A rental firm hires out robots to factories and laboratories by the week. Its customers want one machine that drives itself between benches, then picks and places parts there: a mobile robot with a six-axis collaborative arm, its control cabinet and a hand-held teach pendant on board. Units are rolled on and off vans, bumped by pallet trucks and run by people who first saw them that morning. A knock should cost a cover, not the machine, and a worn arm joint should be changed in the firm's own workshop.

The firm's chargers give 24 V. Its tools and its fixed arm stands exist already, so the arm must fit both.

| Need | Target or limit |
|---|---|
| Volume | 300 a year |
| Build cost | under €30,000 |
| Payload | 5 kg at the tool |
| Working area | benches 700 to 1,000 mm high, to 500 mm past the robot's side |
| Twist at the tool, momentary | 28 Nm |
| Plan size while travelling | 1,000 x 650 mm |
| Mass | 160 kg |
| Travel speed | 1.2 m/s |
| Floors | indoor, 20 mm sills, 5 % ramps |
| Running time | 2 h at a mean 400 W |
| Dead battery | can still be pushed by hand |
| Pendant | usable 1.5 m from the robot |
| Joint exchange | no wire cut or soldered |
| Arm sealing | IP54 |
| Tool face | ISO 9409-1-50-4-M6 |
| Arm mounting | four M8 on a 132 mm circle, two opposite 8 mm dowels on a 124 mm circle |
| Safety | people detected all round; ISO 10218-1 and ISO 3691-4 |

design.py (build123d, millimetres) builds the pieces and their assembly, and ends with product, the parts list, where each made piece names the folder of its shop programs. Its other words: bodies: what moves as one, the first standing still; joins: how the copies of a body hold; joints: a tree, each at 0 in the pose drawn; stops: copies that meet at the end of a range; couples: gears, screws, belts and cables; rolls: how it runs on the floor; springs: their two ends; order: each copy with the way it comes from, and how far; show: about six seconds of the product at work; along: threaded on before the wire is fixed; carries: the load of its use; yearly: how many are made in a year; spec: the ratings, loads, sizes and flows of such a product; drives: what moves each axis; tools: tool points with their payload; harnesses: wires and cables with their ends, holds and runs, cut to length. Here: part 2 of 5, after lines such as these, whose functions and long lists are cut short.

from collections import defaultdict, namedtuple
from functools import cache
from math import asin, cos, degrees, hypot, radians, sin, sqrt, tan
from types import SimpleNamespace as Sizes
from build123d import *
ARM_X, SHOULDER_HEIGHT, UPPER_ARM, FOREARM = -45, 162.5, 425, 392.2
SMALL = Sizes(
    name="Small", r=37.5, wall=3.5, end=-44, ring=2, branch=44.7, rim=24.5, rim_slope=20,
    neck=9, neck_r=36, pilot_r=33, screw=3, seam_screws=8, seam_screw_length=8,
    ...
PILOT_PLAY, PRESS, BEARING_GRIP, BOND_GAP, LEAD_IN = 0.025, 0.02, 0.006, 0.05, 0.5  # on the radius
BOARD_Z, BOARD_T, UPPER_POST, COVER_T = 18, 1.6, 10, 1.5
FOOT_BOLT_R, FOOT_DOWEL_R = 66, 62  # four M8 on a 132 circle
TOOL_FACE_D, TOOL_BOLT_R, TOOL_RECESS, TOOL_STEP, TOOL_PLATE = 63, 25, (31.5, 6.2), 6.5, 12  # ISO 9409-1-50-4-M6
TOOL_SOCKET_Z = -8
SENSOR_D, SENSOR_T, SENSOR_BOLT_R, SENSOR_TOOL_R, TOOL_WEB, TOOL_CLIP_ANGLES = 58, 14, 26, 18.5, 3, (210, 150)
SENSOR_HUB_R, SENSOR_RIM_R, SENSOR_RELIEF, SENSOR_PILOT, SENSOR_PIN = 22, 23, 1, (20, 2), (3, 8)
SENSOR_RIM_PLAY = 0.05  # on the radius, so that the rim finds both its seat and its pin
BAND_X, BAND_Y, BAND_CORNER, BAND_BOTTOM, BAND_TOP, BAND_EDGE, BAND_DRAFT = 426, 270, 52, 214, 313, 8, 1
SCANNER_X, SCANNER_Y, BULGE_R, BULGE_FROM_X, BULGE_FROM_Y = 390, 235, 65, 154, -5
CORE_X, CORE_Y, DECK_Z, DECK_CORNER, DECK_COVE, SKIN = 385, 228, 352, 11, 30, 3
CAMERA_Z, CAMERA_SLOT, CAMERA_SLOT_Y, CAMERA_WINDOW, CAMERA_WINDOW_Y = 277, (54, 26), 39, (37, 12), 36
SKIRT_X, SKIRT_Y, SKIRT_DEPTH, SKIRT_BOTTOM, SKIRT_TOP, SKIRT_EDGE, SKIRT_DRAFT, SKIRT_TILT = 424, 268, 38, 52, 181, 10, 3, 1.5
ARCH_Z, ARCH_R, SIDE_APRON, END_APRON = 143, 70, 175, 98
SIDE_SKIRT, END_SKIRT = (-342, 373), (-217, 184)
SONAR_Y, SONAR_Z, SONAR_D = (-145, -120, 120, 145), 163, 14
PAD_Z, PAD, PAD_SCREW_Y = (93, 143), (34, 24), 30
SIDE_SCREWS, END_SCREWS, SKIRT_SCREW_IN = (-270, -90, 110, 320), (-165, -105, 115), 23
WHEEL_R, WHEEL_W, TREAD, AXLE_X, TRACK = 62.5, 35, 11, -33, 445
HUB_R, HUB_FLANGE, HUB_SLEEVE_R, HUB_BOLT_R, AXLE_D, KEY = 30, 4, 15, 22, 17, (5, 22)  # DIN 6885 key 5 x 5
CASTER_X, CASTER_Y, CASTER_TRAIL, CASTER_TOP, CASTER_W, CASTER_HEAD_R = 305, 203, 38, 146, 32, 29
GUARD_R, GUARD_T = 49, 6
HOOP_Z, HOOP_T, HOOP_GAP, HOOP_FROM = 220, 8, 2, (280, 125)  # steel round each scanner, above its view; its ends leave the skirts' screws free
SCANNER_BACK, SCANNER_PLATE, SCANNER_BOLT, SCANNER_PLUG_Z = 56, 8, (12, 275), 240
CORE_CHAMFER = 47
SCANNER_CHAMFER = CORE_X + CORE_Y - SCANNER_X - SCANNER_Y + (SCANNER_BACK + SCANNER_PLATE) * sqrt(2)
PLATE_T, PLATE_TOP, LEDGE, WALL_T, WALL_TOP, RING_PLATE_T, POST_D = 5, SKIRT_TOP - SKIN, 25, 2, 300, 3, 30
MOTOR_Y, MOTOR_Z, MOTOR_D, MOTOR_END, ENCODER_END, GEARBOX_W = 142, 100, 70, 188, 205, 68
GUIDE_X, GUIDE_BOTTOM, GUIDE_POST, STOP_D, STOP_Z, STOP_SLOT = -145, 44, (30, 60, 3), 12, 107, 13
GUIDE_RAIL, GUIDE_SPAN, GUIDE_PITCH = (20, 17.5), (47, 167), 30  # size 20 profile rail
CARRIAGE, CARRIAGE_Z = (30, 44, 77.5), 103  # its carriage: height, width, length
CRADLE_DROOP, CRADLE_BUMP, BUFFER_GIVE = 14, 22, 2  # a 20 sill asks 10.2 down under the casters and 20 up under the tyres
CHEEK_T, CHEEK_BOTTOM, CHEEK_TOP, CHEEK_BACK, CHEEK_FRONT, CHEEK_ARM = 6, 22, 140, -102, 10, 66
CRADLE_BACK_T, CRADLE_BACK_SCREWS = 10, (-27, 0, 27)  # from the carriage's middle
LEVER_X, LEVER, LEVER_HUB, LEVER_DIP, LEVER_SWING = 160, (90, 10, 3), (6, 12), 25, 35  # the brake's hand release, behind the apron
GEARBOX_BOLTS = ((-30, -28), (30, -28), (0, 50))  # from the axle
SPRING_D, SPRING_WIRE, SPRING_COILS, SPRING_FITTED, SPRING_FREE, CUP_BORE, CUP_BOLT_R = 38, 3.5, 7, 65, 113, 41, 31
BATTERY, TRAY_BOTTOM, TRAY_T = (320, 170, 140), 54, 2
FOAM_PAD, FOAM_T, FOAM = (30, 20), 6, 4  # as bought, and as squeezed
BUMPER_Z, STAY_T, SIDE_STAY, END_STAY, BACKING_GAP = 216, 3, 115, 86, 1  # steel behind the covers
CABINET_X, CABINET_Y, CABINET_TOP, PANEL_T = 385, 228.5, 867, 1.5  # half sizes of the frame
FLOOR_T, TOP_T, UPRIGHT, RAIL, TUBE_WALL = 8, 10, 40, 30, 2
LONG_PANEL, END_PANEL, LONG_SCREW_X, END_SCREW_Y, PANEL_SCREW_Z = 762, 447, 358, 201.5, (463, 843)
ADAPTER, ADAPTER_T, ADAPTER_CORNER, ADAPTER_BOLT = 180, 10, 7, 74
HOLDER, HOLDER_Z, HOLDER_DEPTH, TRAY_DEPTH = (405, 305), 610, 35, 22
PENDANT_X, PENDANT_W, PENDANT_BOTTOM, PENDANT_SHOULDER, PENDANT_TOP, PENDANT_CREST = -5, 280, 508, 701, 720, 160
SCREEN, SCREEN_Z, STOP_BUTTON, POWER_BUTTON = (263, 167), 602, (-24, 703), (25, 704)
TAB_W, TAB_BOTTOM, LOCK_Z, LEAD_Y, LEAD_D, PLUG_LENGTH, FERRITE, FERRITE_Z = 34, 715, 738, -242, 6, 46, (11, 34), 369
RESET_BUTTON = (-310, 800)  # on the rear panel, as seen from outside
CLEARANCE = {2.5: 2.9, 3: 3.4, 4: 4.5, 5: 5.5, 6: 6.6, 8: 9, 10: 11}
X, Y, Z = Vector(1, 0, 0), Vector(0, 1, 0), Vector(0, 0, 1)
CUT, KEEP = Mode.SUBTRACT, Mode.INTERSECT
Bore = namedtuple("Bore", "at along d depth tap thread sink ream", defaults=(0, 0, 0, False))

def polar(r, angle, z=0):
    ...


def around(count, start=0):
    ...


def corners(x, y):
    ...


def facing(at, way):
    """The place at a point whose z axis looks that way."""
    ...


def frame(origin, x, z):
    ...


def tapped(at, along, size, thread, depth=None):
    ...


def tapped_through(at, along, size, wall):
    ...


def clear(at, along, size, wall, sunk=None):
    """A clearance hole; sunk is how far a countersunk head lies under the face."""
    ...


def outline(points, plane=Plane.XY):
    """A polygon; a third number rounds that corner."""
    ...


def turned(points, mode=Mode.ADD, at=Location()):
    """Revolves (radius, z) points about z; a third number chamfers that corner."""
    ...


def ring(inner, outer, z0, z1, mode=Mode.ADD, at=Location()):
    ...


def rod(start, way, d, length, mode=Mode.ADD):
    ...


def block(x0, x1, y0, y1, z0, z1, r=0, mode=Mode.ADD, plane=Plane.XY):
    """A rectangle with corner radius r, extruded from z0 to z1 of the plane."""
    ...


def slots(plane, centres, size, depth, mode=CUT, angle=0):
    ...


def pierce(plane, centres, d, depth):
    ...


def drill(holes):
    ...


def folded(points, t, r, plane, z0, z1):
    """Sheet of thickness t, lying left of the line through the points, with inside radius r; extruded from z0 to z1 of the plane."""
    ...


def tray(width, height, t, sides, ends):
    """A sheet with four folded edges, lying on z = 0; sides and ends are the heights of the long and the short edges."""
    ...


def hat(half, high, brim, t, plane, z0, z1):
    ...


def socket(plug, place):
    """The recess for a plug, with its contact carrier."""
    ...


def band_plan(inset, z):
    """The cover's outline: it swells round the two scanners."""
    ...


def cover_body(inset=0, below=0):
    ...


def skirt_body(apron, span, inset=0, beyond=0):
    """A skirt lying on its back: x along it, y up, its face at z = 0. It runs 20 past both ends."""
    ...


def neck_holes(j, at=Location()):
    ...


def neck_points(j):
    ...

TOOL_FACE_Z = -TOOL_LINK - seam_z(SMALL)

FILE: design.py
SENSOR_TOP = TOOL_FACE_Z + TOOL_PLATE + SENSOR_T
TOOL_SCREWS, HUB_PIN = around(8, 22.5), Vector(-SENSOR_TOOL_R, 0)


def sensor_holes():
    return [clear(polar(SENSOR_BOLT_R, a, SENSOR_TOP + TOOL_WEB), -Z, 3, TOOL_WEB) for a in around(6, TOOL_CLIP_ANGLES[1])]


def rim_pin_hole():
    return Bore(Vector(SENSOR_BOLT_R, 0, SENSOR_TOP + TOOL_WEB), -Z, SENSOR_PIN[0] - PRESS, TOOL_WEB + 1.5, ream=True)


def tool_housing_holes():
    return [*neck_holes(SMALL), *sensor_holes(), rim_pin_hole(), Bore(Vector(SMALL.r, 0, TOOL_SOCKET_Z), -X, 8, 7, ream=True)]


def make_tool_housing():
    end, bore, web = TOOL_FACE_Z + TOOL_STEP, TOOL_FACE_D / 2 + 0.5, SENSOR_TOP + TOOL_WEB
    seat, relief = SENSOR_D / 2 + SENSOR_RIM_PLAY, SENSOR_TOP + SENSOR_RELIEF
    with BuildPart() as part:
        turned([(bore, end, LEAD_IN), (SMALL.r, end, 1.5), (SMALL.r, 0), *neck_points(SMALL), (SMALL.pilot_r, web), (SENSOR_HUB_R - 1, web), (SENSOR_HUB_R - 1, relief),
                (SENSOR_RIM_R, relief), (SENSOR_RIM_R, SENSOR_TOP), (seat, SENSOR_TOP), (seat, SENSOR_TOP - 2, LEAD_IN), (bore, SENSOR_TOP - 2)])
        drill(tool_housing_holes())
    return part.part


def tool_flange_holes():
    return [*[tapped_through(polar(TOOL_BOLT_R, a), Z, 6, TOOL_PLATE - SENSOR_RELIEF) for a in around(4, 45)], Bore(polar(TOOL_BOLT_R, 0), Z, 6, 7.5, ream=True),
            *[tapped(polar(SENSOR_TOOL_R, a, TOOL_PLATE), -Z, 3, 7.5) for a in TOOL_SCREWS], Bore(HUB_PIN + Z * TOOL_PLATE, -Z, SENSOR_PIN[0] - PRESS, 5, ream=True)]


def make_tool_flange():
    """Its face, at z = 0, is ISO 9409-1-50-4-M6. Its back has a raised seat, a pilot and a pin for the sensor's hub."""
    recess, depth, back = TOOL_RECESS[0] / 2, TOOL_RECESS[1], TOOL_PLATE - SENSOR_RELIEF
    seat, pilot, top = SENSOR_HUB_R - 0.5, SENSOR_PILOT[0] / 2 - PILOT_PLAY, TOOL_PLATE + SENSOR_PILOT[1]
    with BuildPart() as part:
        turned([(0, depth), (recess, depth), (recess, 0, LEAD_IN), (TOOL_FACE_D / 2, 0, LEAD_IN), (TOOL_FACE_D / 2, back, LEAD_IN), (seat, back), (seat, TOOL_PLATE),
                (pilot, TOOL_PLATE), (pilot, top, LEAD_IN), (0, top)])
        drill(tool_flange_holes())
    return part.part


SENSOR_SOCKETS = {plug: Pos(x, y) * Rot(0, 0, 90) for plug, x, y in (("Nano-Fit 2", -10, -4), ("JST GH 2", -10, 4), ("JST GH 8", 11, 0))}


def make_force_sensor():
    """Its gauged web, between the two grooves, is all that joins hub and rim."""
    recess, floor = SENSOR_PILOT[0] / 2, SENSOR_PILOT[1] + 0.5
    with BuildPart() as part:
        turned([(0, floor), (recess, floor), (recess, 0, 0.3), (SENSOR_D / 2, 0), (SENSOR_D / 2, SENSOR_T, LEAD_IN), (0, SENSOR_T)])
        for z in (0, SENSOR_T - 5):
            ring(SENSOR_HUB_R, SENSOR_RIM_R, z, z + 5, CUT)
        rod(HUB_PIN, Z, SENSOR_PIN[0] + PRESS, 5.5, CUT)
        rod((SENSOR_BOLT_R, 0, SENSOR_T), -Z, SENSOR_PIN[0] + PRESS, 5.5, CUT)
        pierce(Plane.XY, [polar(SENSOR_TOOL_R, a) for a in TOOL_SCREWS], CLEARANCE[3], SENSOR_T)
        pierce(Plane.XY.offset(SENSOR_T - 4), [polar(SENSOR_TOOL_R, a) for a in TOOL_SCREWS], 6, 4)
        pierce(Plane.XY.offset(SENSOR_T - 7), [(h.at.X, h.at.Y) for h in sensor_holes()], 3, 7)
        for plug, at in SENSOR_SOCKETS.items():
            socket(plug, Pos(0, 0, SENSOR_T) * at)
    return part.part


def make_tool_socket():
    with BuildPart() as part:
        turned([(0, -6), (4 + PRESS, -6, 0.3), (4 + PRESS, 0), (5, 0), (5, 1.5), (4, 1.5), (4, 5, 0.3), (0, 5)])
        pierce(Plane.XY.offset(2), [(0, 0, 0), *[polar(2, a) for a in around(7)]], 0.8, 3)
    return part.part


# ================================================================ base: bought electronics
# size; where it stands; its sockets as (plug, x, y) on its top; how many stand side by side; its sockets as (plug, y, z) on its +x end
Device = namedtuple("Device", "size at top count end", defaults=(1, {}))
FLOOR_TOP = DECK_Z + FLOOR_T
DEVICES = {
    "Battery": Device(BATTERY, (0, 0, TRAY_BOTTOM + TRAY_T), {"main": ("SB50", 125, -55), "charger": ("XT60", 85, -65), "dock": ("XT60", 50, -65)}),
    "Isolator": Device((90, 54, 42), (200, -176, PLATE_TOP), {"in": ("SB50", -20, 0), "knob": ("Micro-Fit 2x1", 30, -14)}, end={"out": ("SB50", 2, 20)}),
    "Fuse block": Device((110, 60, 35), (265, -80, PLATE_TOP), {
        "in": ("SB50", 32, -15), "drives": ("XT90", 38, 14), "cabinet": ("XT90", 5, 14), "computer": ("Micro-Fit 2x1", -45, 0),
        "router": ("Micro-Fit 2x1", -32, 10), "safety": ("Micro-Fit 2x1", -45, -20), "board": ("Micro-Fit 2x1", -20, 22), "relay": ("Micro-Fit 2x1", -22, -10)}),
    "Contactor": Device((70, 34, 40), (275, -31, PLATE_TOP), {"in": ("XT90", 21, 0), "out": ("XT90", -6, 0), "coil": ("Micro-Fit 2x2", -27, 0)}, count=2),
    "Motor controller": Device((110, 90, 30), (265, 70, PLATE_TOP), {
        "power": ("XT90", 20, -20), "motor 1": ("Mega-Fit 2x2", -20, -30), "motor 2": ("Mega-Fit 2x2", -20, 32),
        "encoder 1": ("Micro-Fit 2x2", -45, -18), "encoder 2": ("Micro-Fit 2x2", -45, 20), "usb": ("USB-C", -30, 0), "safety": ("Micro-Fit 2x4", 0, 10)}),
    "Computer": Device((110, 200, 55), (-262, 0, PLATE_TOP), {
        "power": ("Micro-Fit 2x1", 35, -45), "safety": ("USB-A", -10, -70), "camera": ("USB-A", 35, -10), "drives": ("USB-A", 35, 25),
        "board": ("USB-A", 35, 55), "lan": ("RJ45", -10, 60)}),
    "Safety controller": Device((110, 60, 45), (-180, -150, PLATE_TOP), {
        "scanner 1": ("M12 8", -15, 15), "scanner 2": ("M12 8", -15, -15), "usb": ("USB-C", -42, 10), "power": ("Micro-Fit 2x1", 44, 5),
        "coil 1": ("Micro-Fit 2x2", 33, 20), "coil 2": ("Micro-Fit 2x2", 18, 20), "drives": ("Micro-Fit 2x4", 15, 2), "cabinet": ("Micro-Fit 2x2", 30, -15),
        "interlock": ("Micro-Fit 2x2", 8, -18)}),
    "Router": Device((100, 60, 30), (-180, 150, PLATE_TOP), {"lan 1": ("RJ45", -30, 0), "lan 2": ("RJ45", 0, 5), "power": ("Micro-Fit 2x1", 35, -15)}),
    "Converter": Device((100, 160, 60), (280, -95, FLOOR_TOP), {"in": ("XT90", -20, 50), "out": ("XT60", -20, -20)}),
    "Safety relay": Device((90, 45, 70), (280, 100, FLOOR_TOP), {"base": ("Micro-Fit 2x2", -25, -10), "arm": ("Micro-Fit 2x2", 0, 10), "power": ("Micro-Fit 2x1", 20, -10),
                                                                 "reset": ("Micro-Fit 2x1", 30, 10)}),
    "Arm controller": Device((460, 268, 423), (-105, 0, FLOOR_TOP), {}, end={
        "power": ("XT60", -110, 170), "pendant": ("M12 8", -25, 150), "lan": ("RJ45", 25, 130), "safety": ("Micro-Fit 2x2", 110, 170), "arm": ("Nano-Fit 2x2", 0, 350),
        "arm data": ("JST GH 2", -25, 350), "interlock": ("Micro-Fit 2x2", 55, 130)})}
DEVICE_FOOT, DEVICE_GAP, CAGE_X, CAGE_Y, CAGE_HEIGHT, STRAP_X = 2, 3, (195, 335), 122, 112, -90
SENSOR_BOARD, SENSOR_BOARD_AT = (100, 50), (215, 176)
SENSOR_PLUGS = {"power": (-35, -18), "usb": (-22, -18)} | {f"sonar {k}": (12 * k - 16, -18) for k in range(1, 5)} | {f"light {k}": (12 * k - 44, 18) for k in range(1, 5)}
GROMMET_D, GROMMETS = 30, ((130, -MOTOR_Y), (130, MOTOR_Y), (362, -75), (362, 75))
DECK_OPENING, DECK_OPENING_R, BRIDGES, BRIDGE_HEIGHT = (150, 210, -65, 65), 15, (-140, 10, 155), 80
CAGE_T, EDGING = 1.5, (1.2, 6)  # the cage's sheet; wall and lap of the strips on the cut edges that wires cross


def device_sockets(name):
    """Plug and place of each."""
    d = DEVICES[name]
    return {key: (plug, Pos(x, y, d.size[2])) for key, (plug, x, y) in d.top.items()} | {key: (plug, frame((d.size[0] / 2, y, z), Y, X)) for key, (plug, y, z) in d.end.items()}


def device_places(name):
    d = DEVICES[name]
    return [Pos(d.at) * Pos(0, k * (d.size[1] + DEVICE_GAP)) for k in range(d.count)]


def device_feet(name):
    x, y, _ = DEVICES[name].size
    return [] if name == "Battery" else corners(x / 2 + 6, y / 2 - 10)[::1 if y > 100 else 2]


def make_device(name):
    x, y, z = DEVICES[name].size
    with BuildPart() as part:
        block(-x / 2, x / 2, -y / 2, y / 2, 0, z, 4)
        if device_feet(name):
            block(-x / 2 - 12, x / 2 + 12, 4 - y / 2, y / 2 - 4, 0, DEVICE_FOOT)
            pierce(Plane.XY, device_feet(name), CLEARANCE[4], DEVICE_FOOT)
        if name in ("Computer", "Converter", "Arm controller"):  # cooling fins and louvres
            for k in range(6):
                block(-x / 3, x / 3, -y / 2, 3 - y / 2, 10 + 7 * k, 13 + 7 * k, 0, CUT)
        for plug, place in device_sockets(name).values():
            socket(plug, place)
    return part.part


def device_threads(z, wall):
    return [tapped_through(at.position + Vector(p), -Z, 4, wall) for name, d in DEVICES.items() if d.at[2] == z for at in device_places(name) for p in device_feet(name)]


SENSOR_BOARD_HOLES = corners(SENSOR_BOARD[0] / 2 - 4.5, SENSOR_BOARD[1] / 2 - 4.5)


def make_sensor_board():
    with BuildPart() as part:
        with BuildSketch():
            RectangleRounded(*SENSOR_BOARD, 3)
            with Locations(*SENSOR_BOARD_HOLES):
                Circle(1.6, mode=CUT)
        extrude(amount=BOARD_T)
    return part.part


# ================================================================ base: chassis but for its walls
PLATE_BOTTOM, BATTERY_TOP = PLATE_TOP - PLATE_T, TRAY_BOTTOM + TRAY_T + BATTERY[2]
CORNER_R, CORNER_SCREWS = 50, (polar(24, 22), polar(24, 68))
CORNER_AT = Pos(SKIRT_X - CORNER_R, CORNER_R - SKIRT_Y) * Rot(0, 0, -90)
SIDE_SKIRT_AT, END_SKIRT_AT = frame((0, -SKIRT_Y, 0), X, -Y), frame((SKIRT_X, 0, 0), Y, X)
SCANNER_AT = Pos(SCANNER_X, SCANNER_Y) * Rot(0, 0, 45)
SCANNER_WALL = SCANNER_AT * frame((-SCANNER_BACK - SCANNER_PLATE, 0, 0), Y, X)
SWITCH_WALL = frame((CORE_X - CORE_CHAMFER / 2, CORE_CHAMFER / 2 - CORE_Y, 197), polar(1, 45), polar(1, -45))
ISOLATOR_U, CHARGER_U = -13, 17
HALF_TURNS = (Location(), Rot(0, 0, 180))
CAGE_SCREWS = [(x, s * (CAGE_Y + 12)) for x in (CAGE_X[0] + 15, CAGE_X[1] - 25) for s in (1, -1)]
STRAP_SCREWS = [(0, s * (BATTERY[1] / 2 + 16)) for s in (1, -1)]
CAMERA, CAMERA_SCREW_Y = (130, 30, 29), 84
LIGHT_Z, LIGHT, SIDE_LIGHT, END_LIGHT, LIGHT_LEAD = 185, (7, 3), (-303, 335), (-178, 146), (-100, 20)
SIDE_WALL, END_WALL = frame((0, -CORE_Y, 0), X, -Y), frame((CORE_X, 0, 0), Y, X)
LEAD_SLOT = ((70, 235), (70, 26))


def half_octagon(grow=0):
    x, y, near, far = CORE_X + grow, CORE_Y + grow, CORE_CHAMFER + 0.6 * grow, SCANNER_CHAMFER + 0.6 * grow
    return [(x - near, -y), (x, near - y), (x, y - far), (x - far, y)]


def both_halves(points):
    return points + [(-x, -y, *r) for x, y, *r in points]


def skirt_screws():
    """On the chassis plate, for one side, one end and one corner."""
    return [*[Pos(x, SKIRT_SCREW_IN - SKIRT_Y) for x in SIDE_SCREWS], *[Pos(SKIRT_X - SKIRT_SCREW_IN, y) for y in END_SCREWS], *[CORNER_AT * Pos(p) for p in CORNER_SCREWS]]


def chassis_holes():
    spots = [(turn * p).position for turn in HALF_TURNS for p in skirt_screws()] + [Vector(p) for p in CAGE_SCREWS] + [Vector(x, y) for x in (STRAP_X, *BRIDGES) for _, y in STRAP_SCREWS]
    return [*[tapped_through(p + Z * PLATE_TOP, -Z, 4, PLATE_T) for p in spots], *device_threads(PLATE_TOP, PLATE_T),
            *[tapped_through(h.at + Vector(AXLE_X, s * MOTOR_Y, -CUP_FLANGE), -Z, 5, PLATE_T) for h in cup_holes() for s in (1, -1)],
            *[tapped_through(Vector(*SENSOR_BOARD_AT, PLATE_TOP) + Vector(p), -Z, 3, PLATE_T) for p in SENSOR_BOARD_HOLES]]


def make_chassis_plate():
    x, y, cut, bottom = CORE_X + LEDGE, CORE_Y + LEDGE, SCANNER_CHAMFER + 2 * LEDGE - 10, Plane.XY.offset(PLATE_BOTTOM)
    with BuildPart() as part:
        extrude(outline(both_halves([(x, -y, 35), (x, y - cut, 10), (x - cut, y, 10)]), bottom), PLATE_T, dir=Z)
        block(-BATTERY[0] / 2 - 1, BATTERY[0] / 2 + 1, -BATTERY[1] / 2 - 1, BATTERY[1] / 2 + 1, PLATE_BOTTOM, PLATE_TOP, 4, CUT)
        pierce(bottom, corners(CASTER_X, CASTER_Y), POST_D + 0.3, PLATE_T)
        pierce(bottom, [(AXLE_X, MOTOR_Y), (AXLE_X, -MOTOR_Y)], CUP_BORE + 2, PLATE_T)
        pierce(bottom, GROMMETS, GROMMET_D, PLATE_T)
        drill(chassis_holes())
    return part.part


def scanner_holes(plane, depth):
    pierce(plane, [(s * SCANNER_BOLT[0], SCANNER_BOLT[1]) for s in (1, -1)], CLEARANCE[6], depth)
    pierce(plane, [(0, SCANNER_PLUG_Z)], 22, depth)


def make_wall(front):
    first, *middle, last = half_octagon()
    with BuildPart() as part:
        folded([(1 - last[0], -CORE_Y), first, *middle, (last[0] + 0.6, last[1] - 0.6)], WALL_T, WALL_T, Plane.XY, PLATE_TOP, WALL_TOP)
        scanner_holes(Plane(SCANNER_WALL), -WALL_T)
        for wall, u in zip((SIDE_WALL, END_WALL), LIGHT_LEAD):
            pierce(Plane(wall), [(u, LIGHT_Z)], 6, -WALL_T)
        if front:
            pierce(Plane(SWITCH_WALL), [(ISOLATOR_U, 0)], 22.3, -WALL_T)
            pierce(Plane(SWITCH_WALL), [(CHARGER_U, 0)], 16.3, -WALL_T)
            pierce(Plane(END_WALL), [(s * CAMERA_SCREW_Y, CAMERA_Z) for s in (1, -1)], CLINCH[4][2], -WALL_T)
            pierce(Plane(END_WALL), [(0, CAMERA_Z)], 20, -WALL_T)
            pierce(Plane(END_WALL), [(128, 202)], 7, -WALL_T)
            slots(Plane(SIDE_WALL), [LEAD_SLOT[0]], LEAD_SLOT[1], -WALL_T)
    return part.part


def make_top_ring():
    top = Plane.XY.offset(WALL_TOP)
    with BuildPart() as part:
        extrude(outline(both_halves(half_octagon(4)), top), RING_PLATE_T, dir=Z)
        x, y = CORE_X - 25, CORE_Y - 22
        extrude(outline(both_halves([(x - 100, -y, 20), (x, 100 - y, 20), (x, y - 100, 20), (x - 100, y, 20)]), top), RING_PLATE_T, dir=Z, mode=CUT)
        pierce(top, corners(CASTER_X, CASTER_Y), POST_D + 0.3, RING_PLATE_T)
    return part.part


POST_SPIGOT, O_RING, O_RING_GAP = 20, 3, 2.4  # the ring holds the cover up against the cabinet, which stands on the spigots
POST_SHOULDER = DECK_Z - SKIN - O_RING_GAP


def post_holes():
    return [tapped((0, 0, CASTER_TOP), Z, 12, 24), tapped((0, 0, DECK_Z), -Z, 10, 21)]


def make_load_post():
    with BuildPart() as part:
        turned([(0, CASTER_TOP), (POST_D / 2, CASTER_TOP, LEAD_IN), (POST_D / 2, POST_SHOULDER, LEAD_IN), (POST_SPIGOT / 2, POST_SHOULDER), (POST_SPIGOT / 2, DECK_Z, LEAD_IN), (0, DECK_Z)])
        drill(post_holes())
    return part.part


def make_scanner_guard():
    with BuildPart() as part:
        with BuildSketch(Plane.XY.offset(CASTER_TOP)):
            with Locations((SCANNER_X, SCANNER_Y)):
                Circle(GUARD_R)
            SlotCenterPoint(((SCANNER_X + CASTER_X) / 2, (SCANNER_Y + CASTER_Y) / 2), (CASTER_X, CASTER_Y), POST_D + 16)
            with Locations((CASTER_X, CASTER_Y)):
                Circle(POST_D / 2 + 0.15, mode=CUT)
        extrude(amount=GUARD_T)
    return part.part


def make_bumper(x0, x1, y0, y1):
    """A rib on the wall, close behind the cover's lower edge."""
    plan = band_plan(SKIN + BACKING_GAP, BUMPER_Z)
    with BuildPart() as part:
        extrude(plan, WALL_T, dir=Z)
        block(x0, x1, y0, y1, BUMPER_Z, BUMPER_Z + WALL_T, 0, KEEP)
        pierce(Plane.XY.offset(BUMPER_Z), [p.position for p in skirt_screws()], 12, WALL_T)  # for the driver of the skirts' screws
    return part.part


def make_scanner_hoop():
    """A thick rib on the walls that runs round the scanner, close behind the cover."""
    plan, r, back = band_plan(SKIN + BACKING_GAP, HOOP_Z), GUARD_R + HOOP_GAP, SCANNER_BACK + 2 * SCANNER_PLATE
    with BuildPart() as part:
        extrude(plan, HOOP_T, dir=Z)
        block(HOOP_FROM[0], 2 * BAND_X, HOOP_FROM[1], 2 * BAND_Y, HOOP_Z, HOOP_Z + HOOP_T, 0, KEEP)
        extrude(outline(both_halves(half_octagon()), Plane.XY.offset(HOOP_Z)), HOOP_T, dir=Z, mode=CUT)
        slots(Plane(SCANNER_AT).offset(HOOP_Z), [(-back / 2, 0)], (back + 2 * r, 2 * r), HOOP_T)
    return part.part


def make_skirt_stay():
    """It hangs from the chassis plate behind an apron; x = 0 is the skirt's face."""
    front, back, bottom = -SKIN - BACKING_GAP, 2 - SKIRT_DEPTH, SKIRT_BOTTOM + 8
    with BuildPart() as part:
        extrude(outline([(back, PLATE_BOTTOM), (front - 14, bottom, 4), (front, bottom, 4), (front, PLATE_BOTTOM, 4)]), STAY_T, dir=Z)
    return part.part


def make_scanner_plate():
    with BuildPart() as part:
        block(-30, 30, SCANNER_PLUG_Z - 21, SCANNER_BOLT[1] + 15, 0, SCANNER_PLATE, 5)
        scanner_holes(Plane.XY, SCANNER_PLATE)
    return part.part


def make_battery_tray():
    with BuildPart() as part:
        tray(BATTERY[0] + 8, BATTERY[1] + 8, TRAY_T, PLATE_BOTTOM - TRAY_BOTTOM, 25)
    return part.part


def make_battery_strap():
    with BuildPart() as part:
        hat(BATTERY[1] / 2 + 2, BATTERY_TOP + FOAM - PLATE_TOP, 22, 1.5, Plane.YZ, -15, 15)
        pierce(Plane.XY, STRAP_SCREWS, CLEARANCE[4], 1.5)
    return part.part


def make_cable_bridge():
    with BuildPart() as part:
        hat(BATTERY[1] / 2 + 2, BRIDGE_HEIGHT, 22, 2, Plane.YZ, -6, 6)
        pierce(Plane.XY, STRAP_SCREWS, CLEARANCE[4], 2)
        slots(Plane.XY.offset(BRIDGE_HEIGHT), [(0, 8), (0, -8)], (7, 3.5), 2)
    return part.part


def make_electronics_cage():
    with BuildPart() as part:
        hat(CAGE_Y, CAGE_HEIGHT, 20, CAGE_T, Plane.YZ, *CAGE_X)
        pierce(Plane.XY, CAGE_SCREWS, 5, CAGE_T)
        slots(Plane.XY.offset(CAGE_HEIGHT), [(sum(CAGE_X) / 2 + x, y) for x in (-32, 32) for y in range(-100, 101, 20)], (54, 10), CAGE_T)
    return part.part


def camera_windows(z, depth, mode, play=0):
    slots(Plane.XY.offset(z), [(s * CAMERA_WINDOW_Y, 0) for s in (1, -1)], [size + play for size in CAMERA_WINDOW], depth, mode)


def make_camera_bracket():
    with BuildPart() as part:
        hat(CAMERA[0] / 2 + 6, FOAM + CAMERA[2], 21, 1.5, Plane.XZ, -20, 20)
        pierce(Plane.XY, [(s * CAMERA_SCREW_Y, 0) for s in (1, -1)], 5, 1.5)
        camera_windows(FOAM + CAMERA[2], 1.5, CUT, 0.8)
    return part.part


# ---------------------------------------------------------------- bought sensors and fittings
def make_camera():
    with BuildPart() as part:
        block(-CAMERA[0] / 2, CAMERA[0] / 2, -CAMERA[1] / 2, CAMERA[1] / 2, 0, CAMERA[2], 10)
        camera_windows(CAMERA[2], 2, Mode.ADD)
        socket("USB-C", Rot(180, 0, 0))
    return part.part


SCANNER_SOCKET = frame((-SCANNER_BACK, 0, SCANNER_PLUG_Z), Y, -X)


def make_scanner():
    with BuildPart() as part:
        turned([(0, 156), (47, 156, 2), (47, 174), (34, 202), (GUARD_R, 212), (0, 212)])
        with BuildSketch(Plane.XY.offset(212)):
            Circle(GUARD_R)
            Rectangle(SCANNER_BACK, 2 * GUARD_R, align=(Align.MAX, Align.CENTER))
        extrude(amount=92)
        back = Plane.YZ.offset(-SCANNER_BACK)
        pierce(back, [(s * SCANNER_BOLT[0], SCANNER_BOLT[1]) for s in (1, -1)], 6, 12)
        socket("M12 8", SCANNER_SOCKET)
    return part.part


def make_panel_device(thread_d, behind, face):
    """A switch, socket or sensor with a threaded barrel behind z = 0; face: the (radius, z) points of what shows."""
    with BuildPart() as part:
        turned([(0, -behind), (thread_d / 2, -behind, LEAD_IN), (thread_d / 2, 0), *face])
    return part.part


def make_sonar():
    return make_panel_device(12, 20, [(SONAR_D / 2, 0), (SONAR_D / 2, 1, 0.4), (0, 1)])


def make_charge_socket():
    return make_panel_device(16, 22, [(12, 0), (12, 5, 1), (7, 5), (7, 1), (0, 1)])


def make_isolator_knob():
    body = make_panel_device(22, 30, [(12.5, 0), (12.5, 4, 1), (0, 4)])
    with BuildPart() as part:
        add(body)
        block(-14.5, 14.5, -14.5, 14.5, 0, 2, 2)
        block(-3, 3, -11, 11, 4, 12, 2)
    return part.part


def make_grommet():
    r = GROMMET_D / 2
    with BuildPart() as part:
        turned([(r - 3, -1.5, 1), (r + 2, -1.5), (r + 2, 0), (r, 0), (r, PLATE_T), (r + 2, PLATE_T), (r + 2, PLATE_T + 1.5), (r - 3, PLATE_T + 1.5, 1)])
    return part.part


def make_slot_grommet():
    with BuildPart() as part:
        for grow, z, depth, mode in ((4, -1.5, 1.5, Mode.ADD), (0, 0, WALL_T, Mode.ADD), (4, WALL_T, 1.5, Mode.ADD), (-3, -1.5, WALL_T + 3, CUT)):
            slots(Plane.XY.offset(z), [(0, 0)], [size + grow for size in LEAD_SLOT[1]], depth, mode)
    return part.part


def make_cage_edging():
    """A channel over one open end of the cage, whose edge lies at x = 0."""
    (wall, lap), foot = EDGING, 2 * CAGE_T
    with BuildPart() as part:
        for grow, t, span in ((-wall, CAGE_T + 2 * wall, (-wall, 0)), (-wall, wall, (0, lap)), (CAGE_T, wall, (0, lap))):
            y, z = CAGE_Y + grow, CAGE_HEIGHT + grow
            folded([(-y, foot), (-y, z), (y, z), (y, foot)], t, CAGE_T + grow, Plane.YZ, *span)
    return part.part


def make_deck_grommet():
    """It lines the opening through the cover and the cabinet's floor."""
    (wall, lap), (x0, x1, y0, y1), low, high = EDGING, DECK_OPENING, DECK_Z - SKIN, FLOOR_TOP
    with BuildPart() as part:
        for grow, z0, z1, mode in ((lap, low - wall, low, Mode.ADD), (0, low, high, Mode.ADD), (lap, high, high + wall, Mode.ADD), (-wall, low - wall, high + wall, CUT)):
            block(x0 - grow, x1 + grow, y0 - grow, y1 + grow, z0, z1, DECK_OPENING_R + grow, mode)
    return part.part


def make_foam_pad():
    with BuildPart() as part:
        Box(*FOAM_PAD, FOAM_T, align=(Align.CENTER, Align.CENTER, Align.MIN))
    return part.part


def make_o_ring():
    with BuildPart() as part:
        Torus((POST_SPIGOT + O_RING) / 2, O_RING / 2)
    return part.part


# ================================================================ base: covers
def cover_camera_slots():
    return [(s * CAMERA_SLOT_Y, CAMERA_Z) for s in (1, -1)]


LEAD_HOLE = 8  # the pendant's link is threaded before its plug is wired

def make_top_cover():
    body, room = cover_body(), cover_body(SKIN, 1)
    with BuildPart() as part:
        add(body)
        add(room, mode=CUT)
        slots(Plane.YZ.offset(BAND_X - 10), cover_camera_slots(), CAMERA_SLOT, 20)
        pierce(Plane.XY.offset(DECK_Z), corners(CASTER_X, CASTER_Y), POST_SPIGOT + 2, -5)
        block(*DECK_OPENING, DECK_Z - 5, DECK_Z, DECK_OPENING_R, CUT)
        rod((PENDANT_X, LEAD_Y, BAND_TOP - 10), Z, LEAD_HOLE, 40, CUT)
    return part.part


def skirt_holes(screws):
    return [clear((u, SKIRT_TOP, -SKIRT_SCREW_IN), -Y, 5, SKIN + 1) for u in screws]


def skirt(apron, span, screws):
    body, room = skirt_body(apron, span), skirt_body(apron, span, SKIN, 1)
    with BuildPart() as part:
        add(body)
        add(room, mode=CUT)
        block(*span, -SKIRT_TOP, 10, 0.2, 2 * SKIRT_DEPTH, 0, KEEP, Plane(Pos(0, SKIRT_TOP, -SKIRT_DEPTH) * Rot(-SKIRT_TILT, 0, 0)))
        drill(skirt_holes(screws))
    return part.part


WHEEL_NOTCH = (105, 20)  # half its length, and how far behind the face it begins


def make_side_skirt():
    shell = skirt(SIDE_APRON, SIDE_SKIRT, SIDE_SCREWS)
    with BuildPart() as part:
        add(shell)
        block(-WHEEL_NOTCH[0], WHEEL_NOTCH[0], -60, -WHEEL_NOTCH[1], -SKIRT_BOTTOM - 10, 0, 6, CUT, Plane.XZ)
    return part.part


def make_rear_skirt():
    return skirt(END_APRON, END_SKIRT, END_SCREWS)


def front_skirt_holes():
    return [*[Bore(Vector(y, SONAR_Z), -Z, 12.5, SKIN + 1) for y in SONAR_Y], *[clear((s * PAD_SCREW_Y, z), -Z, 4, SKIN + 1) for z in PAD_Z for s in (1, -1)]]


def make_front_skirt():
    shell = make_rear_skirt()
    with BuildPart() as part:
        add(shell)
        drill(front_skirt_holes())
        for z in PAD_Z:
            block(-PAD[0] / 2 - 0.5, PAD[0] / 2 + 0.5, z - PAD[1] / 2 - 0.5, z + PAD[1] / 2 + 0.5, -5, 1, 4.5, CUT)
    return part.part


PAD_BACK, LUG_T = (74, 30, 6), 0.8


def pad_holes():
    return [*[tapped_through((s * PAD_SCREW_Y, 0, -PAD_BACK[2]), Z, 4, PAD_BACK[2]) for s in (1, -1)], tapped((0, 0, -PAD_BACK[2]), Z, 4, 6.3, 7.5)]


def make_docking_pad():
    with BuildPart() as part:
        block(-PAD_BACK[0] / 2, PAD_BACK[0] / 2, -PAD_BACK[1] / 2, PAD_BACK[1] / 2, -PAD_BACK[2], 0)
        block(-PAD[0] / 2, PAD[0] / 2, -PAD[1] / 2, PAD[1] / 2, 0, SKIN + 1, 4)
        drill(pad_holes())
    return part.part


def corner_body(inset=0):
    """The corner between two skirts, rolled in at top and bottom as they are. It runs on along both, 80 past its own ends."""
    lean = tan(radians(SKIRT_DRAFT))

    def section(plane, back):
        face = [(CORNER_R - inset + lean * (ARCH_Z + 12 - z), z, SKIRT_EDGE - inset) for z in (ARCH_Z + inset, SKIRT_TOP - inset)]
        return outline([(back, ARCH_Z + inset - 2 * lean * (face[0][0] - back)), *face, (back, SKIRT_TOP - inset)], plane)

    with BuildPart() as body:
        extrude(section(Plane.XZ, -80), 80, both=True)
        extrude(section(Plane.YZ, -80), 80, both=True, mode=KEEP)
        block(0, 60, 0, 60, 0, 200, 0, CUT)
        revolve(section(Plane.XZ, 0), Axis.Z, 90)
    return body.part


def corner_holes():
    return [clear(p + Z * SKIRT_TOP, -Z, 5, SKIN + 1) for p in CORNER_SCREWS]


def make_corner_skirt():
    body, room = corner_body(), corner_body(SKIN)
    with BuildPart() as part:
        add(body)
        add(room, mode=CUT)
        block(0, 60, 0, 60, 0, 200, 0, KEEP)
        drill(corner_holes())
    return part.part


# ================================================================ base: drive units
# A drive unit's frame lies on the axle, in the middle of the gearbox. It slides upright on a rail, so its own torque takes no load off the tyre.
GUIDE_U, GUIDE_FACE = GUIDE_X - AXLE_X, GUIDE_X + GUIDE_POST[0] / 2
CRADLE_W, CRADLE_BACK_U = GEARBOX_W + 2 * CHEEK_T, GUIDE_FACE + CARRIAGE[0] - AXLE_X
GUIDE_SCREW_Z, CARRIAGE_BOLTS = range(GUIDE_SPAN[0] + GUIDE_PITCH // 2, GUIDE_SPAN[1], GUIDE_PITCH), corners(16, 18)
CHEEK_SCREWS = [(CRADLE_BACK_U + CRADLE_BACK_T / 2, CARRIAGE_Z + z - WHEEL_R) for z in CRADLE_BACK_SCREWS]


def guide_post_holes():
    """The rail's screws go in through the back wall."""
    w, h, wall = GUIDE_POST
    return [Bore(Vector(0, -h / 2, STOP_Z), Y, STOP_D, h + 2, ream=True), *[Bore(Vector(-w / 2, 0, z), X, 12, wall + 1) for z in GUIDE_SCREW_Z],
            *[clear((w / 2, 0, z), -X, 6, wall) for z in GUIDE_SCREW_Z]]


def square_tube(w, h, wall, z0, z1):
    block(-w / 2, w / 2, -h / 2, h / 2, z0, z1, 2 * wall)
    block(wall - w / 2, w / 2 - wall, wall - h / 2, h / 2 - wall, z0, z1, wall, CUT)


def make_guide_post():
    with BuildPart() as part:
        square_tube(*GUIDE_POST, GUIDE_BOTTOM, PLATE_BOTTOM)
        drill(guide_post_holes())
    return part.part


def rail_section(z, play=0):
    side, top = GUIDE_RAIL[0] / 2 + play, GUIDE_RAIL[1] + play
    half = [(0, side), (6, side), (8.5, side - 2.5), (11, side - 2.5), (13.5, side), (top, side)]
    return outline(half + [(x, -y) for x, y in half[::-1]], Plane.XY.offset(z))


def make_guide_rail():
    with BuildPart() as part:
        extrude(rail_section(GUIDE_SPAN[0]), GUIDE_SPAN[1] - GUIDE_SPAN[0], dir=Z)
        pierce(Plane.YZ, [(0, z) for z in GUIDE_SCREW_Z], 6, 10)
    return part.part


def make_guide_carriage():
    high, wide, long = CARRIAGE
    with BuildPart() as part:
        block(4.6, high, -wide / 2, wide / 2, -long / 2, long / 2, 1)
        extrude(rail_section(-long / 2, 0.04), long, dir=Z, mode=CUT)
        pierce(Plane.YZ.offset(high), CARRIAGE_BOLTS, 5, -7)
    return part.part


def cradle_back_holes():
    """To the carriage, and for the cheeks."""
    return ([clear((CRADLE_BACK_T, y, z), -X, 5, CRADLE_BACK_T) for y, z in CARRIAGE_BOLTS],
            [tapped((CRADLE_BACK_T / 2, s * GEARBOX_W / 2, z), Y * -s, 5, 12) for s in (1, -1) for z in CRADLE_BACK_SCREWS])


def make_cradle_back():
    half, (through, edge) = CRADLE_BACK_SCREWS[-1] + 6, cradle_back_holes()
    with BuildPart() as part:
        block(-GEARBOX_W / 2, GEARBOX_W / 2, -half, half, 0, CRADLE_BACK_T, 1, plane=Plane.YZ)
        drill(through + edge)
    return part.part


def make_cradle_cheek():
    bottom, top, arm, back, front = CHEEK_BOTTOM - WHEEL_R, CHEEK_TOP - WHEEL_R, CHEEK_ARM - WHEEL_R, CHEEK_BACK - AXLE_X, CHEEK_FRONT - AXLE_X
    rise = CRADLE_BUMP + BUFFER_GIVE
    with BuildPart() as part:
        extrude(outline([(GUIDE_U - 18, arm, 10), (back, arm, 5), (back, bottom, 8), (front, bottom, 8), (front, top), (GUIDE_U - 18, top, 10)]), CHEEK_T, dir=Z)
        slots(Plane.XY, [(0, -30)], (84, 24), CHEEK_T, angle=90)
        slots(Plane.XY, [(GUIDE_U, STOP_Z - WHEEL_R + (CRADLE_DROOP - rise) / 2)], (CRADLE_DROOP + rise + STOP_D, STOP_SLOT), CHEEK_T, angle=90)
        pierce(Plane.XY, GEARBOX_BOLTS, CLEARANCE[6], CHEEK_T)
        pierce(Plane.XY, CHEEK_SCREWS, 6, CHEEK_T)
    return part.part


def make_cradle_web():
    with BuildPart() as part:
        block(CRADLE_BACK_U + 2, CHEEK_FRONT - AXLE_X, -CRADLE_W / 2 - 5, CRADLE_W / 2 + 5, 0, CHEEK_T, 4)
        pierce(Plane.XY, [(0, 0)], 12.3, CHEEK_T)
    return part.part


def make_spring_seat():
    r = SPRING_D / 2 - SPRING_WIRE - 1
    with BuildPart() as part:
        turned([(0, 2 - CHEEK_T), (6, 2 - CHEEK_T, LEAD_IN), (6, 0), (r, 0), (r, 8, 2), (0, 8)])
    return part.part


CUP_FLANGE = 5


def cup_holes():
    return [clear(polar(CUP_BOLT_R, a, PLATE_TOP + CUP_FLANGE), -Z, 5, CUP_FLANGE) for a in around(3, 180)]


def make_spring_cup():
    r, top = CUP_BORE / 2, CHEEK_TOP + CHEEK_T + SPRING_FITTED
    with BuildPart() as part:
        turned([(0, top), (r, top), (r, PLATE_TOP, 1), (CUP_BOLT_R + 6, PLATE_TOP), (CUP_BOLT_R + 6, PLATE_TOP + CUP_FLANGE, LEAD_IN),
                (r + 3, PLATE_TOP + CUP_FLANGE), (r + 3, top + 4, 1), (0, top + 4)])
        drill(cup_holes())
    return part.part


PIN_WASHER_T = 2.5
CLIP_Z = CRADLE_W + 2 * PIN_WASHER_T + 0.6
CLIP_GROOVES = ((4.5, -1.15, 0), (4.5, CLIP_Z, CLIP_Z + 1.15))  # for DIN 6799 size 9


def make_cradle_pin():
    r = STOP_D / 2 - 0.02
    with BuildPart() as part:
        turned([(0, -5), (r, -5, LEAD_IN), (r, CLIP_Z + 5, LEAD_IN), (0, CLIP_Z + 5)])
        for groove_r, *span in CLIP_GROOVES:
            ring(groove_r, STOP_D, *span, CUT)
    return part.part


LEAD_BOX = (60, 90, MOTOR_Z - WHEEL_R + MOTOR_D / 2 + 6)  # from, to, and the height of the leads


def make_gearmotor():
    z, end, half = MOTOR_Z - WHEEL_R, MOTOR_END - AXLE_X, GEARBOX_W / 2
    with BuildPart() as part:
        block(-42, 42, -41.5, 72, -half, half, 8, plane=Plane.XZ)
        rod((42, 0, z), X, 60, 8)
        rod((42, 0, -16), X, 20, 6)
        block(38, 47, -2, 2, -41.5, -20)
        block(38, 46, -half + 10, half - 10, -33, -27)
        turned([(0, 50), (MOTOR_D / 2, 50, 2), (MOTOR_D / 2, end - 12), (MOTOR_D / 2 - 2, end - 12), (MOTOR_D / 2 - 2, end, 2), (0, end)], at=facing((0, 0, z), X))
        extrude(outline([(-14, z - 14, 12), (14, z - 14, 12), (14, z + 27), (-14, z + 27)], Plane.YZ.offset(end)), ENCODER_END - MOTOR_END, dir=X)
        rod((ENCODER_END - AXLE_X, 0, z), -X, 9, 2, CUT)
        cover = Plane.YZ.offset(ENCODER_END - AXLE_X)
        block(-11, 11, z + 17, z + 24, -4, 0, 0, CUT, cover)
        block(-8, 8, z + 19.5, z + 21.5, -4, -1, plane=cover)
        block(*LEAD_BOX[:2], -14, 14, z, LEAD_BOX[2] + 7, 3)
        for s in (1, -1):
            rod((end, s * 27, z), X, 7, 2)
            rod((end, s * 11, z - 17), X, 4, 1.5)
            rod((ENCODER_END - AXLE_X, s * 9.5, z + 13), X, 4, 1)
            block(34, 46, s * (half - 7) - 7, s * (half - 7) + 7, -25, 8)
            block(34, 46, s * (half - 9) - 3, s * (half - 9) + 3, -41.5, -25)
            pierce(Plane.XZ.offset(s * half), GEARBOX_BOLTS, 6, -s * 14)
        rod((0, -half, 0), Y, 20.1, GEARBOX_W, CUT)
        extrude(lever_gates(Plane.YZ.shift_origin((0, 0, z)).offset(LEVER_X - AXLE_X)), LEVER[2] / 2 + 0.05, both=True, mode=CUT)
    return part.part


def lever_gates(plane):
    """The brake's housing is open to both sides, for a left or a right lever."""
    low, high = (polar(LEVER[1] / 2, a) for a in (-LEVER_DIP - 90, LEVER_SWING - LEVER_DIP + 90))
    gate = [low, low + polar(MOTOR_D, -LEVER_DIP), high + polar(MOTOR_D, LEVER_SWING - LEVER_DIP), high]
    with BuildSketch(plane) as sketch:
        mirror(Polygon(*gate, align=None), Plane.YZ)
        Circle(LEVER_HUB[1] + 0.5)
        Circle(LEVER_HUB[0] - 0.04, mode=CUT)
    return sketch.sketch


def make_release_lever():
    """Lifted, it latches the brake open and breaks the brake's circuit, so that the controller will not drive."""
    long, wide, t = LEVER
    with BuildPart() as part:
        ring(0, LEVER_HUB[1], -t / 2, t / 2)
        slots(Plane.XY.offset(-t / 2), [(long / 2, 0)], (long, wide), t, Mode.ADD)
        ring(0, LEVER_HUB[0], -t / 2, t / 2, CUT)
    return part.part


# A wheel's frame has z = 0 on its outer face and z pointing outward.
HUB_LENGTH, KEY_Z = 38, -30


def make_output_shaft():
    with BuildPart() as part:
        inner = MOTOR_Y - GEARBOX_W / 2 - TRACK / 2 - WHEEL_W / 2
        turned([(0, inner), (10, inner), (10, -HUB_LENGTH), (AXLE_D / 2 - 0.015, -HUB_LENGTH), (AXLE_D / 2 - 0.015, -0.5, LEAD_IN), (3, -0.5), (3, -18), (0, -18)])
        slots(Plane.YZ.offset(AXLE_D / 2 - 3), [(0, KEY_Z + KEY[1] / 2)], KEY[::-1], 5, angle=90)
    return part.part


def make_wheel_key():
    with BuildPart() as part:
        slots(Plane.YZ.offset(AXLE_D / 2 - 3), [(0, KEY_Z + KEY[1] / 2)], KEY[::-1], KEY[0], Mode.ADD, 90)
    return part.part


def hub_holes():
    return [clear(polar(HUB_BOLT_R, a), -Z, 5, HUB_FLANGE) for a in around(6, 30)]


KEYWAY = AXLE_D / 2 + 2.3


def make_wheel_hub():
    sleeve = HUB_SLEEVE_R - PILOT_PLAY
    with BuildPart() as part:
        turned([(AXLE_D / 2, -HUB_LENGTH, LEAD_IN), (sleeve, -HUB_LENGTH, LEAD_IN), (sleeve, -HUB_FLANGE), (HUB_R - 0.5, -HUB_FLANGE), (HUB_R - 0.5, 0, LEAD_IN), (AXLE_D / 2, 0)])
        block(0, KEYWAY, -KEY[0] / 2, KEY[0] / 2, -HUB_LENGTH, 0, 0, CUT)
        drill(hub_holes())
    return part.part


def rim_holes():
    return [tapped(h.at - Z * HUB_FLANGE, -Z, 5, 14) for h in hub_holes()]


def make_wheel_rim():
    r = WHEEL_R - TREAD
    with BuildPart() as part:
        turned([(HUB_SLEEVE_R, -WHEEL_W), (r, -WHEEL_W), (r, 0), (r - 8, 0), (r - 10, -2), (HUB_R, -2), (HUB_R, -HUB_FLANGE), (HUB_SLEEVE_R, -HUB_FLANGE, LEAD_IN)])
        drill(rim_holes())
    return part.part


def make_tyre():
    with BuildPart() as part:
        revolve(outline([(WHEEL_R - TREAD, -WHEEL_W), (WHEEL_R, -WHEEL_W, 3), (WHEEL_R, 0, 3), (WHEEL_R - TREAD, 0)], Plane.XZ), Axis.Z)
    return part.part


# ---------------------------------------------------------------- bought casters
CASTER_RACE, CASTER_STEM = CASTER_TOP - 5, 20


def make_caster_head():
    with BuildPart() as part:
        turned([(0, CASTER_RACE - 6), (20, CASTER_RACE - 6), (20, CASTER_RACE), (CASTER_HEAD_R - 3, CASTER_RACE), (CASTER_HEAD_R - 3, CASTER_TOP, 1), (6, CASTER_TOP),
                (6, CASTER_TOP + CASTER_STEM, 1), (0, CASTER_TOP + CASTER_STEM)])
    return part.part


def make_caster_fork():
    r, top, axle = CASTER_HEAD_R, CASTER_RACE - 0.05, Vector(-CASTER_TRAIL, 0, WHEEL_R)
    with BuildPart() as part:
        with BuildSketch():
            Circle(r)
            Polygon((-70, -22), (0, -28), (0, 28), (-70, 22), align=None)
        extrude(amount=top)
        side = [(-r - 1, top), (-r + 2, 132), (-18, 120, 15), (-19, 104), (-66, 58, 12), (-43, 34, 12), (25, 106, 5), (r + 1, top)]
        extrude(outline(side, Plane.XZ.offset(-40)), 80, dir=-Y, mode=KEEP)
        block(-CASTER_W / 2 - 1.5, CASTER_W / 2 + 1.5, 0, 131, -80, 40, 10, CUT, Plane.YZ)
        rod(axle - Y * 30, Y, 12, 60)
        for s in (1, -1):
            cheek = Plane.XZ.offset(s * 22)
            with BuildSketch(cheek) as head, Locations((axle.X, axle.Z)):
                RegularPolygon(9.5, 6, major_radius=False, rotation=15)
            extrude(head.sketch, s * 7)
            slots(cheek, [(axle.X + k, axle.Z + k) for k in (14, 19, 24)], (28, 2.5), s * 6.5, Mode.ADD, -45)
            extrude(outline([(-17, 104), (0, 87), (0, 125)], Plane.XZ.offset(s * 25)), s * 5, dir=-Y, mode=CUT)
    return part.part


CASTER_RIM, TYRE_SEAM = WHEEL_R - 7, (1.5, 0.4)  # the seam round the tread: width and height


def make_caster_wheel():
    half = [(6.04, CASTER_W / 2 + 1.4), (12, CASTER_W / 2 + 1.4), (14, 15), (38, 9), (42, 9), (44, CASTER_W / 2), (CASTER_RIM, CASTER_W / 2)]
    with BuildPart() as part:
        turned([(r, -z) for r, z in half] + half[::-1])
    return part.part


def make_caster_tyre():
    with BuildPart() as part:
        with BuildSketch(Plane.XZ):
            with BuildLine():
                tread = ThreePointArc((CASTER_RIM, -CASTER_W / 2), (WHEEL_R - TYRE_SEAM[1], 0), (CASTER_RIM, CASTER_W / 2))
                Line(tread @ 1, tread @ 0)
            make_face()
        revolve(axis=Axis.Z)
        ring(CASTER_RIM, WHEEL_R, -TYRE_SEAM[0] / 2, TYRE_SEAM[0] / 2)
    return part.part


# ================================================================ cabinet
FRAME_TOP = CABINET_TOP - TOP_T
RIVET_HOLE = {5: 7, 6: 9, 8: 11}
LONG_RAIL, END_RAIL, BEAM = 2 * (CABINET_X - UPRIGHT), 2 * (CABINET_Y - UPRIGHT), 2 * (CABINET_Y - RAIL)
RAIL_X, RAIL_Y, FRAME_SCREW_X, FRAME_SCREW_Y = CABINET_X - RAIL / 2, CABINET_Y - RAIL / 2, (-270, -90, 90, 270), (-165, -55, 55, 165)


def upright_holes():
    """Its outer faces look toward +x and +y."""
    u, face = LONG_SCREW_X - CABINET_X + UPRIGHT / 2, UPRIGHT / 2
    return [Bore(at, along, RIVET_HOLE[5], 4) for z in PANEL_SCREW_Z for at, along in ((Vector(u, face, z), -Y), (Vector(face, u, z), -X))]


def make_upright():
    with BuildPart() as part:
        square_tube(UPRIGHT, UPRIGHT, TUBE_WALL, FLOOR_TOP, FRAME_TOP)
        drill(upright_holes())
    return part.part


# Length and holes of each rail; it lies along z with y up
RAILS = {
    "Top rail": (LONG_RAIL, [Bore(Vector(0, RAIL / 2, x), -Y, RIVET_HOLE[6], 4) for x in FRAME_SCREW_X]),
    "Side rail": (LONG_RAIL, []),  # at half height: it backs the panel and leaves the deck screws free
    "Top end rail": (END_RAIL, [Bore(Vector(RAIL / 2, PANEL_SCREW_Z[1] - FRAME_TOP + RAIL / 2, 0), -X, RIVET_HOLE[5], 4)]),
    "Bottom end rail": (END_RAIL, [Bore(Vector(0, s * RAIL / 2, y), Y * -s, d, 4) for y in FRAME_SCREW_Y for s, d in ((1, 13), (-1, CLEARANCE[6]))]),
    "Arm beam": (BEAM, [Bore(Vector(0, RAIL / 2, s * ADAPTER_BOLT), -Y, RIVET_HOLE[8], 4) for s in (1, -1)])}


def make_rail(name):
    length, holes = RAILS[name]
    with BuildPart() as part:
        square_tube(RAIL, RAIL, TUBE_WALL, -length / 2, length / 2)
        if holes:
            drill(holes)
    return part.part


def deck_holes():
    return [clear((x, y, FLOOR_TOP), -Z, 10, FLOOR_T, 0) for x, y in corners(CASTER_X, CASTER_Y)]


def floor_holes():
    return [*deck_holes(), *device_threads(FLOOR_TOP, FLOOR_T), *[tapped_through((s * RAIL_X, y, FLOOR_TOP), -Z, 6, FLOOR_T) for y in FRAME_SCREW_Y for s in (1, -1)]]


def make_floor_plate():
    with BuildPart() as part:
        block(-CABINET_X, CABINET_X, -CABINET_Y, CABINET_Y, DECK_Z, FLOOR_TOP, 2 * TUBE_WALL)
        block(*DECK_OPENING, DECK_Z, FLOOR_TOP, DECK_OPENING_R, CUT)
        drill(floor_holes())
    return part.part


def top_plate_holes():
    return [clear((x, s * RAIL_Y, CABINET_TOP), -Z, 6, TOP_T, 0.1) for x in FRAME_SCREW_X for s in (1, -1)]


def make_top_plate():
    with BuildPart() as part:
        block(-CABINET_X, CABINET_X, -CABINET_Y, CABINET_Y, FRAME_TOP, CABINET_TOP, 2 * TUBE_WALL)
        under_arm = Plane((ARM_X, 0, FRAME_TOP))
        pierce(under_arm, [(0, 0)], 60, TOP_T)
        pierce(under_arm, corners(ADAPTER_BOLT, ADAPTER_BOLT), 10, TOP_T)
        drill(top_plate_holes())
    return part.part


def adapter_bolt_holes():
    return [clear(p, -Z, 8, ADAPTER_T, 0.1) for p in corners(ADAPTER_BOLT, ADAPTER_BOLT)]


def adapter_holes():
    return [*adapter_bolt_holes(), *[tapped_through(polar(FOOT_BOLT_R, a), -Z, 8, ADAPTER_T) for a in around(4, 45)],
            *[Bore(polar(FOOT_DOWEL_R, a), -Z, 7.98, ADAPTER_T + 2, ream=True) for a in (90, 270)]]


def make_adapter_plate():
    with BuildPart() as part:
        block(-ADAPTER / 2, ADAPTER / 2, -ADAPTER / 2, ADAPTER / 2, -ADAPTER_T, 0, ADAPTER_CORNER)
        pierce(Plane.XY, [(0, 0)], 50, -ADAPTER_T)  # the arm's lead passes here
        drill(adapter_holes())
    return part.part


# Panels and holder are drawn as seen from outside: x to the right, y up, z toward the viewer.
LONG_PANEL_SCREWS = [(s * LONG_SCREW_X, z) for s in (1, -1) for z in PANEL_SCREW_Z]
END_PANEL_SCREWS = [(END_SCREW_Y, PANEL_SCREW_Z[0]), (-END_SCREW_Y, PANEL_SCREW_Z[0]), (0, PANEL_SCREW_Z[1])]
LID_SCREWS = ((-58, 1), (58, 1), (-154, -1), (154, -1))
# The lead hangs in two turns over the upper pegs, and the pendant stands on the lower ones. All four lie within a finger's reach of the window
# and end two of the lead's diameters short of the lid, so the turns lift off and come out through the window
PEG, SILL, WINDOW_GAP, TRAY_CORNERS = (10, 17), PENDANT_BOTTOM - HOLDER_Z, 1.5, corners(170, 125)[2:]
PEGS = [(PENDANT_X + s * x, y) for x, y in ((120, 118), (95, SILL - PEG[0] / 2)) for s in (1, -1)]
TRAY_SCREWS = PEGS + TRAY_CORNERS
LEAD_OUT = -LEAD_Y - CABINET_Y - PANEL_T
LID = [size - 2 * PANEL_T - 1 for size in HOLDER]  # play for the bends and the powder coat; the screws spring the lid's edges shut


def make_panel(width, screws, holder=False, reset=False):
    with BuildPart() as part:
        block(-width / 2, width / 2, DECK_Z, CABINET_TOP, 0, PANEL_T, 1)
        pierce(Plane.XY, screws, 6, PANEL_T)
        if holder:
            pierce(Plane((0, HOLDER_Z, 0)), TRAY_SCREWS, CLINCH[4][2], PANEL_T)
        if reset:
            pierce(Plane.XY, [RESET_BUTTON], 16.3, PANEL_T)
    return part.part


def make_holder_tray():
    with BuildPart() as part:
        tray(*HOLDER, PANEL_T, TRAY_DEPTH, TRAY_DEPTH)
        pierce(Plane.XY, TRAY_SCREWS, CLEARANCE[4], PANEL_T)
        pierce(Plane((PENDANT_X, 0, 0)), PENDANT_BOSSES[::2], 12, PANEL_T)  # room for the screw heads as the pendant rocks
        for x, s in LID_SCREWS:
            rod((x, s * HOLDER[1] / 2, LEAD_OUT), Y * -s, 3.8, PANEL_T, CUT)
        rod((PENDANT_X, -HOLDER[1] / 2, LEAD_OUT), Y, 12.4, PANEL_T, CUT)
    return part.part


def pendant_outline(grow, plane, shift=0):
    x, bottom, top = PENDANT_W / 2 + grow, PENDANT_BOTTOM - HOLDER_Z - grow, PENDANT_TOP - HOLDER_Z + grow
    half = [(x, bottom, 10 + grow), (x, PENDANT_SHOULDER - HOLDER_Z + 0.75 * grow, 12 + grow), (PENDANT_CREST / 2, top, 60)]
    return outline([(shift + u, v, r) for u, v, r in half] + [(shift - u, v, r) for u, v, r in half[::-1]], plane)


def make_holder_lid():
    """Lies on its face; it is turned over about y onto the tray."""
    with BuildPart() as part:
        tray(*LID, PANEL_T, HOLDER_DEPTH - 4, HOLDER_DEPTH - 4)
        extrude(pendant_outline(WINDOW_GAP, Plane.XY, -PENDANT_X), PANEL_T, dir=Z, mode=CUT)
        pierce(Plane.XY, [(0, LOCK_Z - HOLDER_Z)], RIVET_HOLE[6], PANEL_T)
        for x, s in LID_SCREWS:
            rod((x, s * LID[1] / 2, HOLDER_DEPTH - LEAD_OUT), Y * -s, CLINCH[3][2], PANEL_T, CUT)
        block(-PENDANT_X - 11, -PENDANT_X + 11, 11, 50, LID[1] / 2 - 3, LID[1] / 2, 3, CUT, Plane.XZ)
    return part.part


TAB_T, TAB_PIVOT = 5, (8, 6)  # the shoulder of a DIN 923 M6 screw


def make_holder_tab():
    with BuildPart() as part:
        block(-TAB_W / 2, TAB_W / 2, TAB_BOTTOM - LOCK_Z, 16, 0, TAB_T, 3)
        pierce(Plane.XY, [(0, 0)], TAB_PIVOT[0] + 0.3, TAB_T)
    return part.part


# ---------------------------------------------------------------- teach pendant; z = 0 is the rim of its shell
# It leans on four buffers, with its toes behind the lid. With the tab open, a push on its lower edge rocks its top 20 out to be gripped.
BUFFER, BUFFERS, PENDANT_WALL = (12, 5), corners(90, 57), 2.5
TOE, TOE_X, GLAND_X, PENDANT_LEAD_Z = (2, 6), (-75, -65, 65, 75), 35, 12
PENDANT_DEPTH = HOLDER_DEPTH - 2 * PANEL_T - BUFFER[1]
PENDANT_BOSSES = [(s * x, z - HOLDER_Z) for s in (1, -1) for x, z in ((115, PENDANT_BOTTOM + 4), (105, 699))]
GLAND_SEAT = Pos(GLAND_X, SILL) * Rot(-1, 0, 0) * frame((0, 0, PENDANT_LEAD_Z), X, -Y)


def screen(grow, z0, z1, mode=Mode.ADD):
    block(-SCREEN[0] / 2 - grow, SCREEN[0] / 2 + grow, SCREEN_Y - SCREEN[1] / 2 - min(grow, 1), SCREEN_Y + SCREEN[1] / 2 + grow, z0, z1, 3, mode)


def pendant_body():
    with BuildPart() as body:
        extrude(pendant_outline(0, Plane.XY), PENDANT_DEPTH, dir=Z, taper=1)
        fillet(body.edges().group_by(Axis.Z)[-1], 2)
        with BuildSketch() as toes, Locations(*[(x, SILL - TOE[1]) for x in TOE_X]):
            Rectangle(TOE[0], TOE[1] + 2, align=(Align.CENTER, Align.MIN))
        extrude(toes.sketch, PENDANT_DEPTH - PANEL_T - 0.5, taper=0.75)
    return body.part
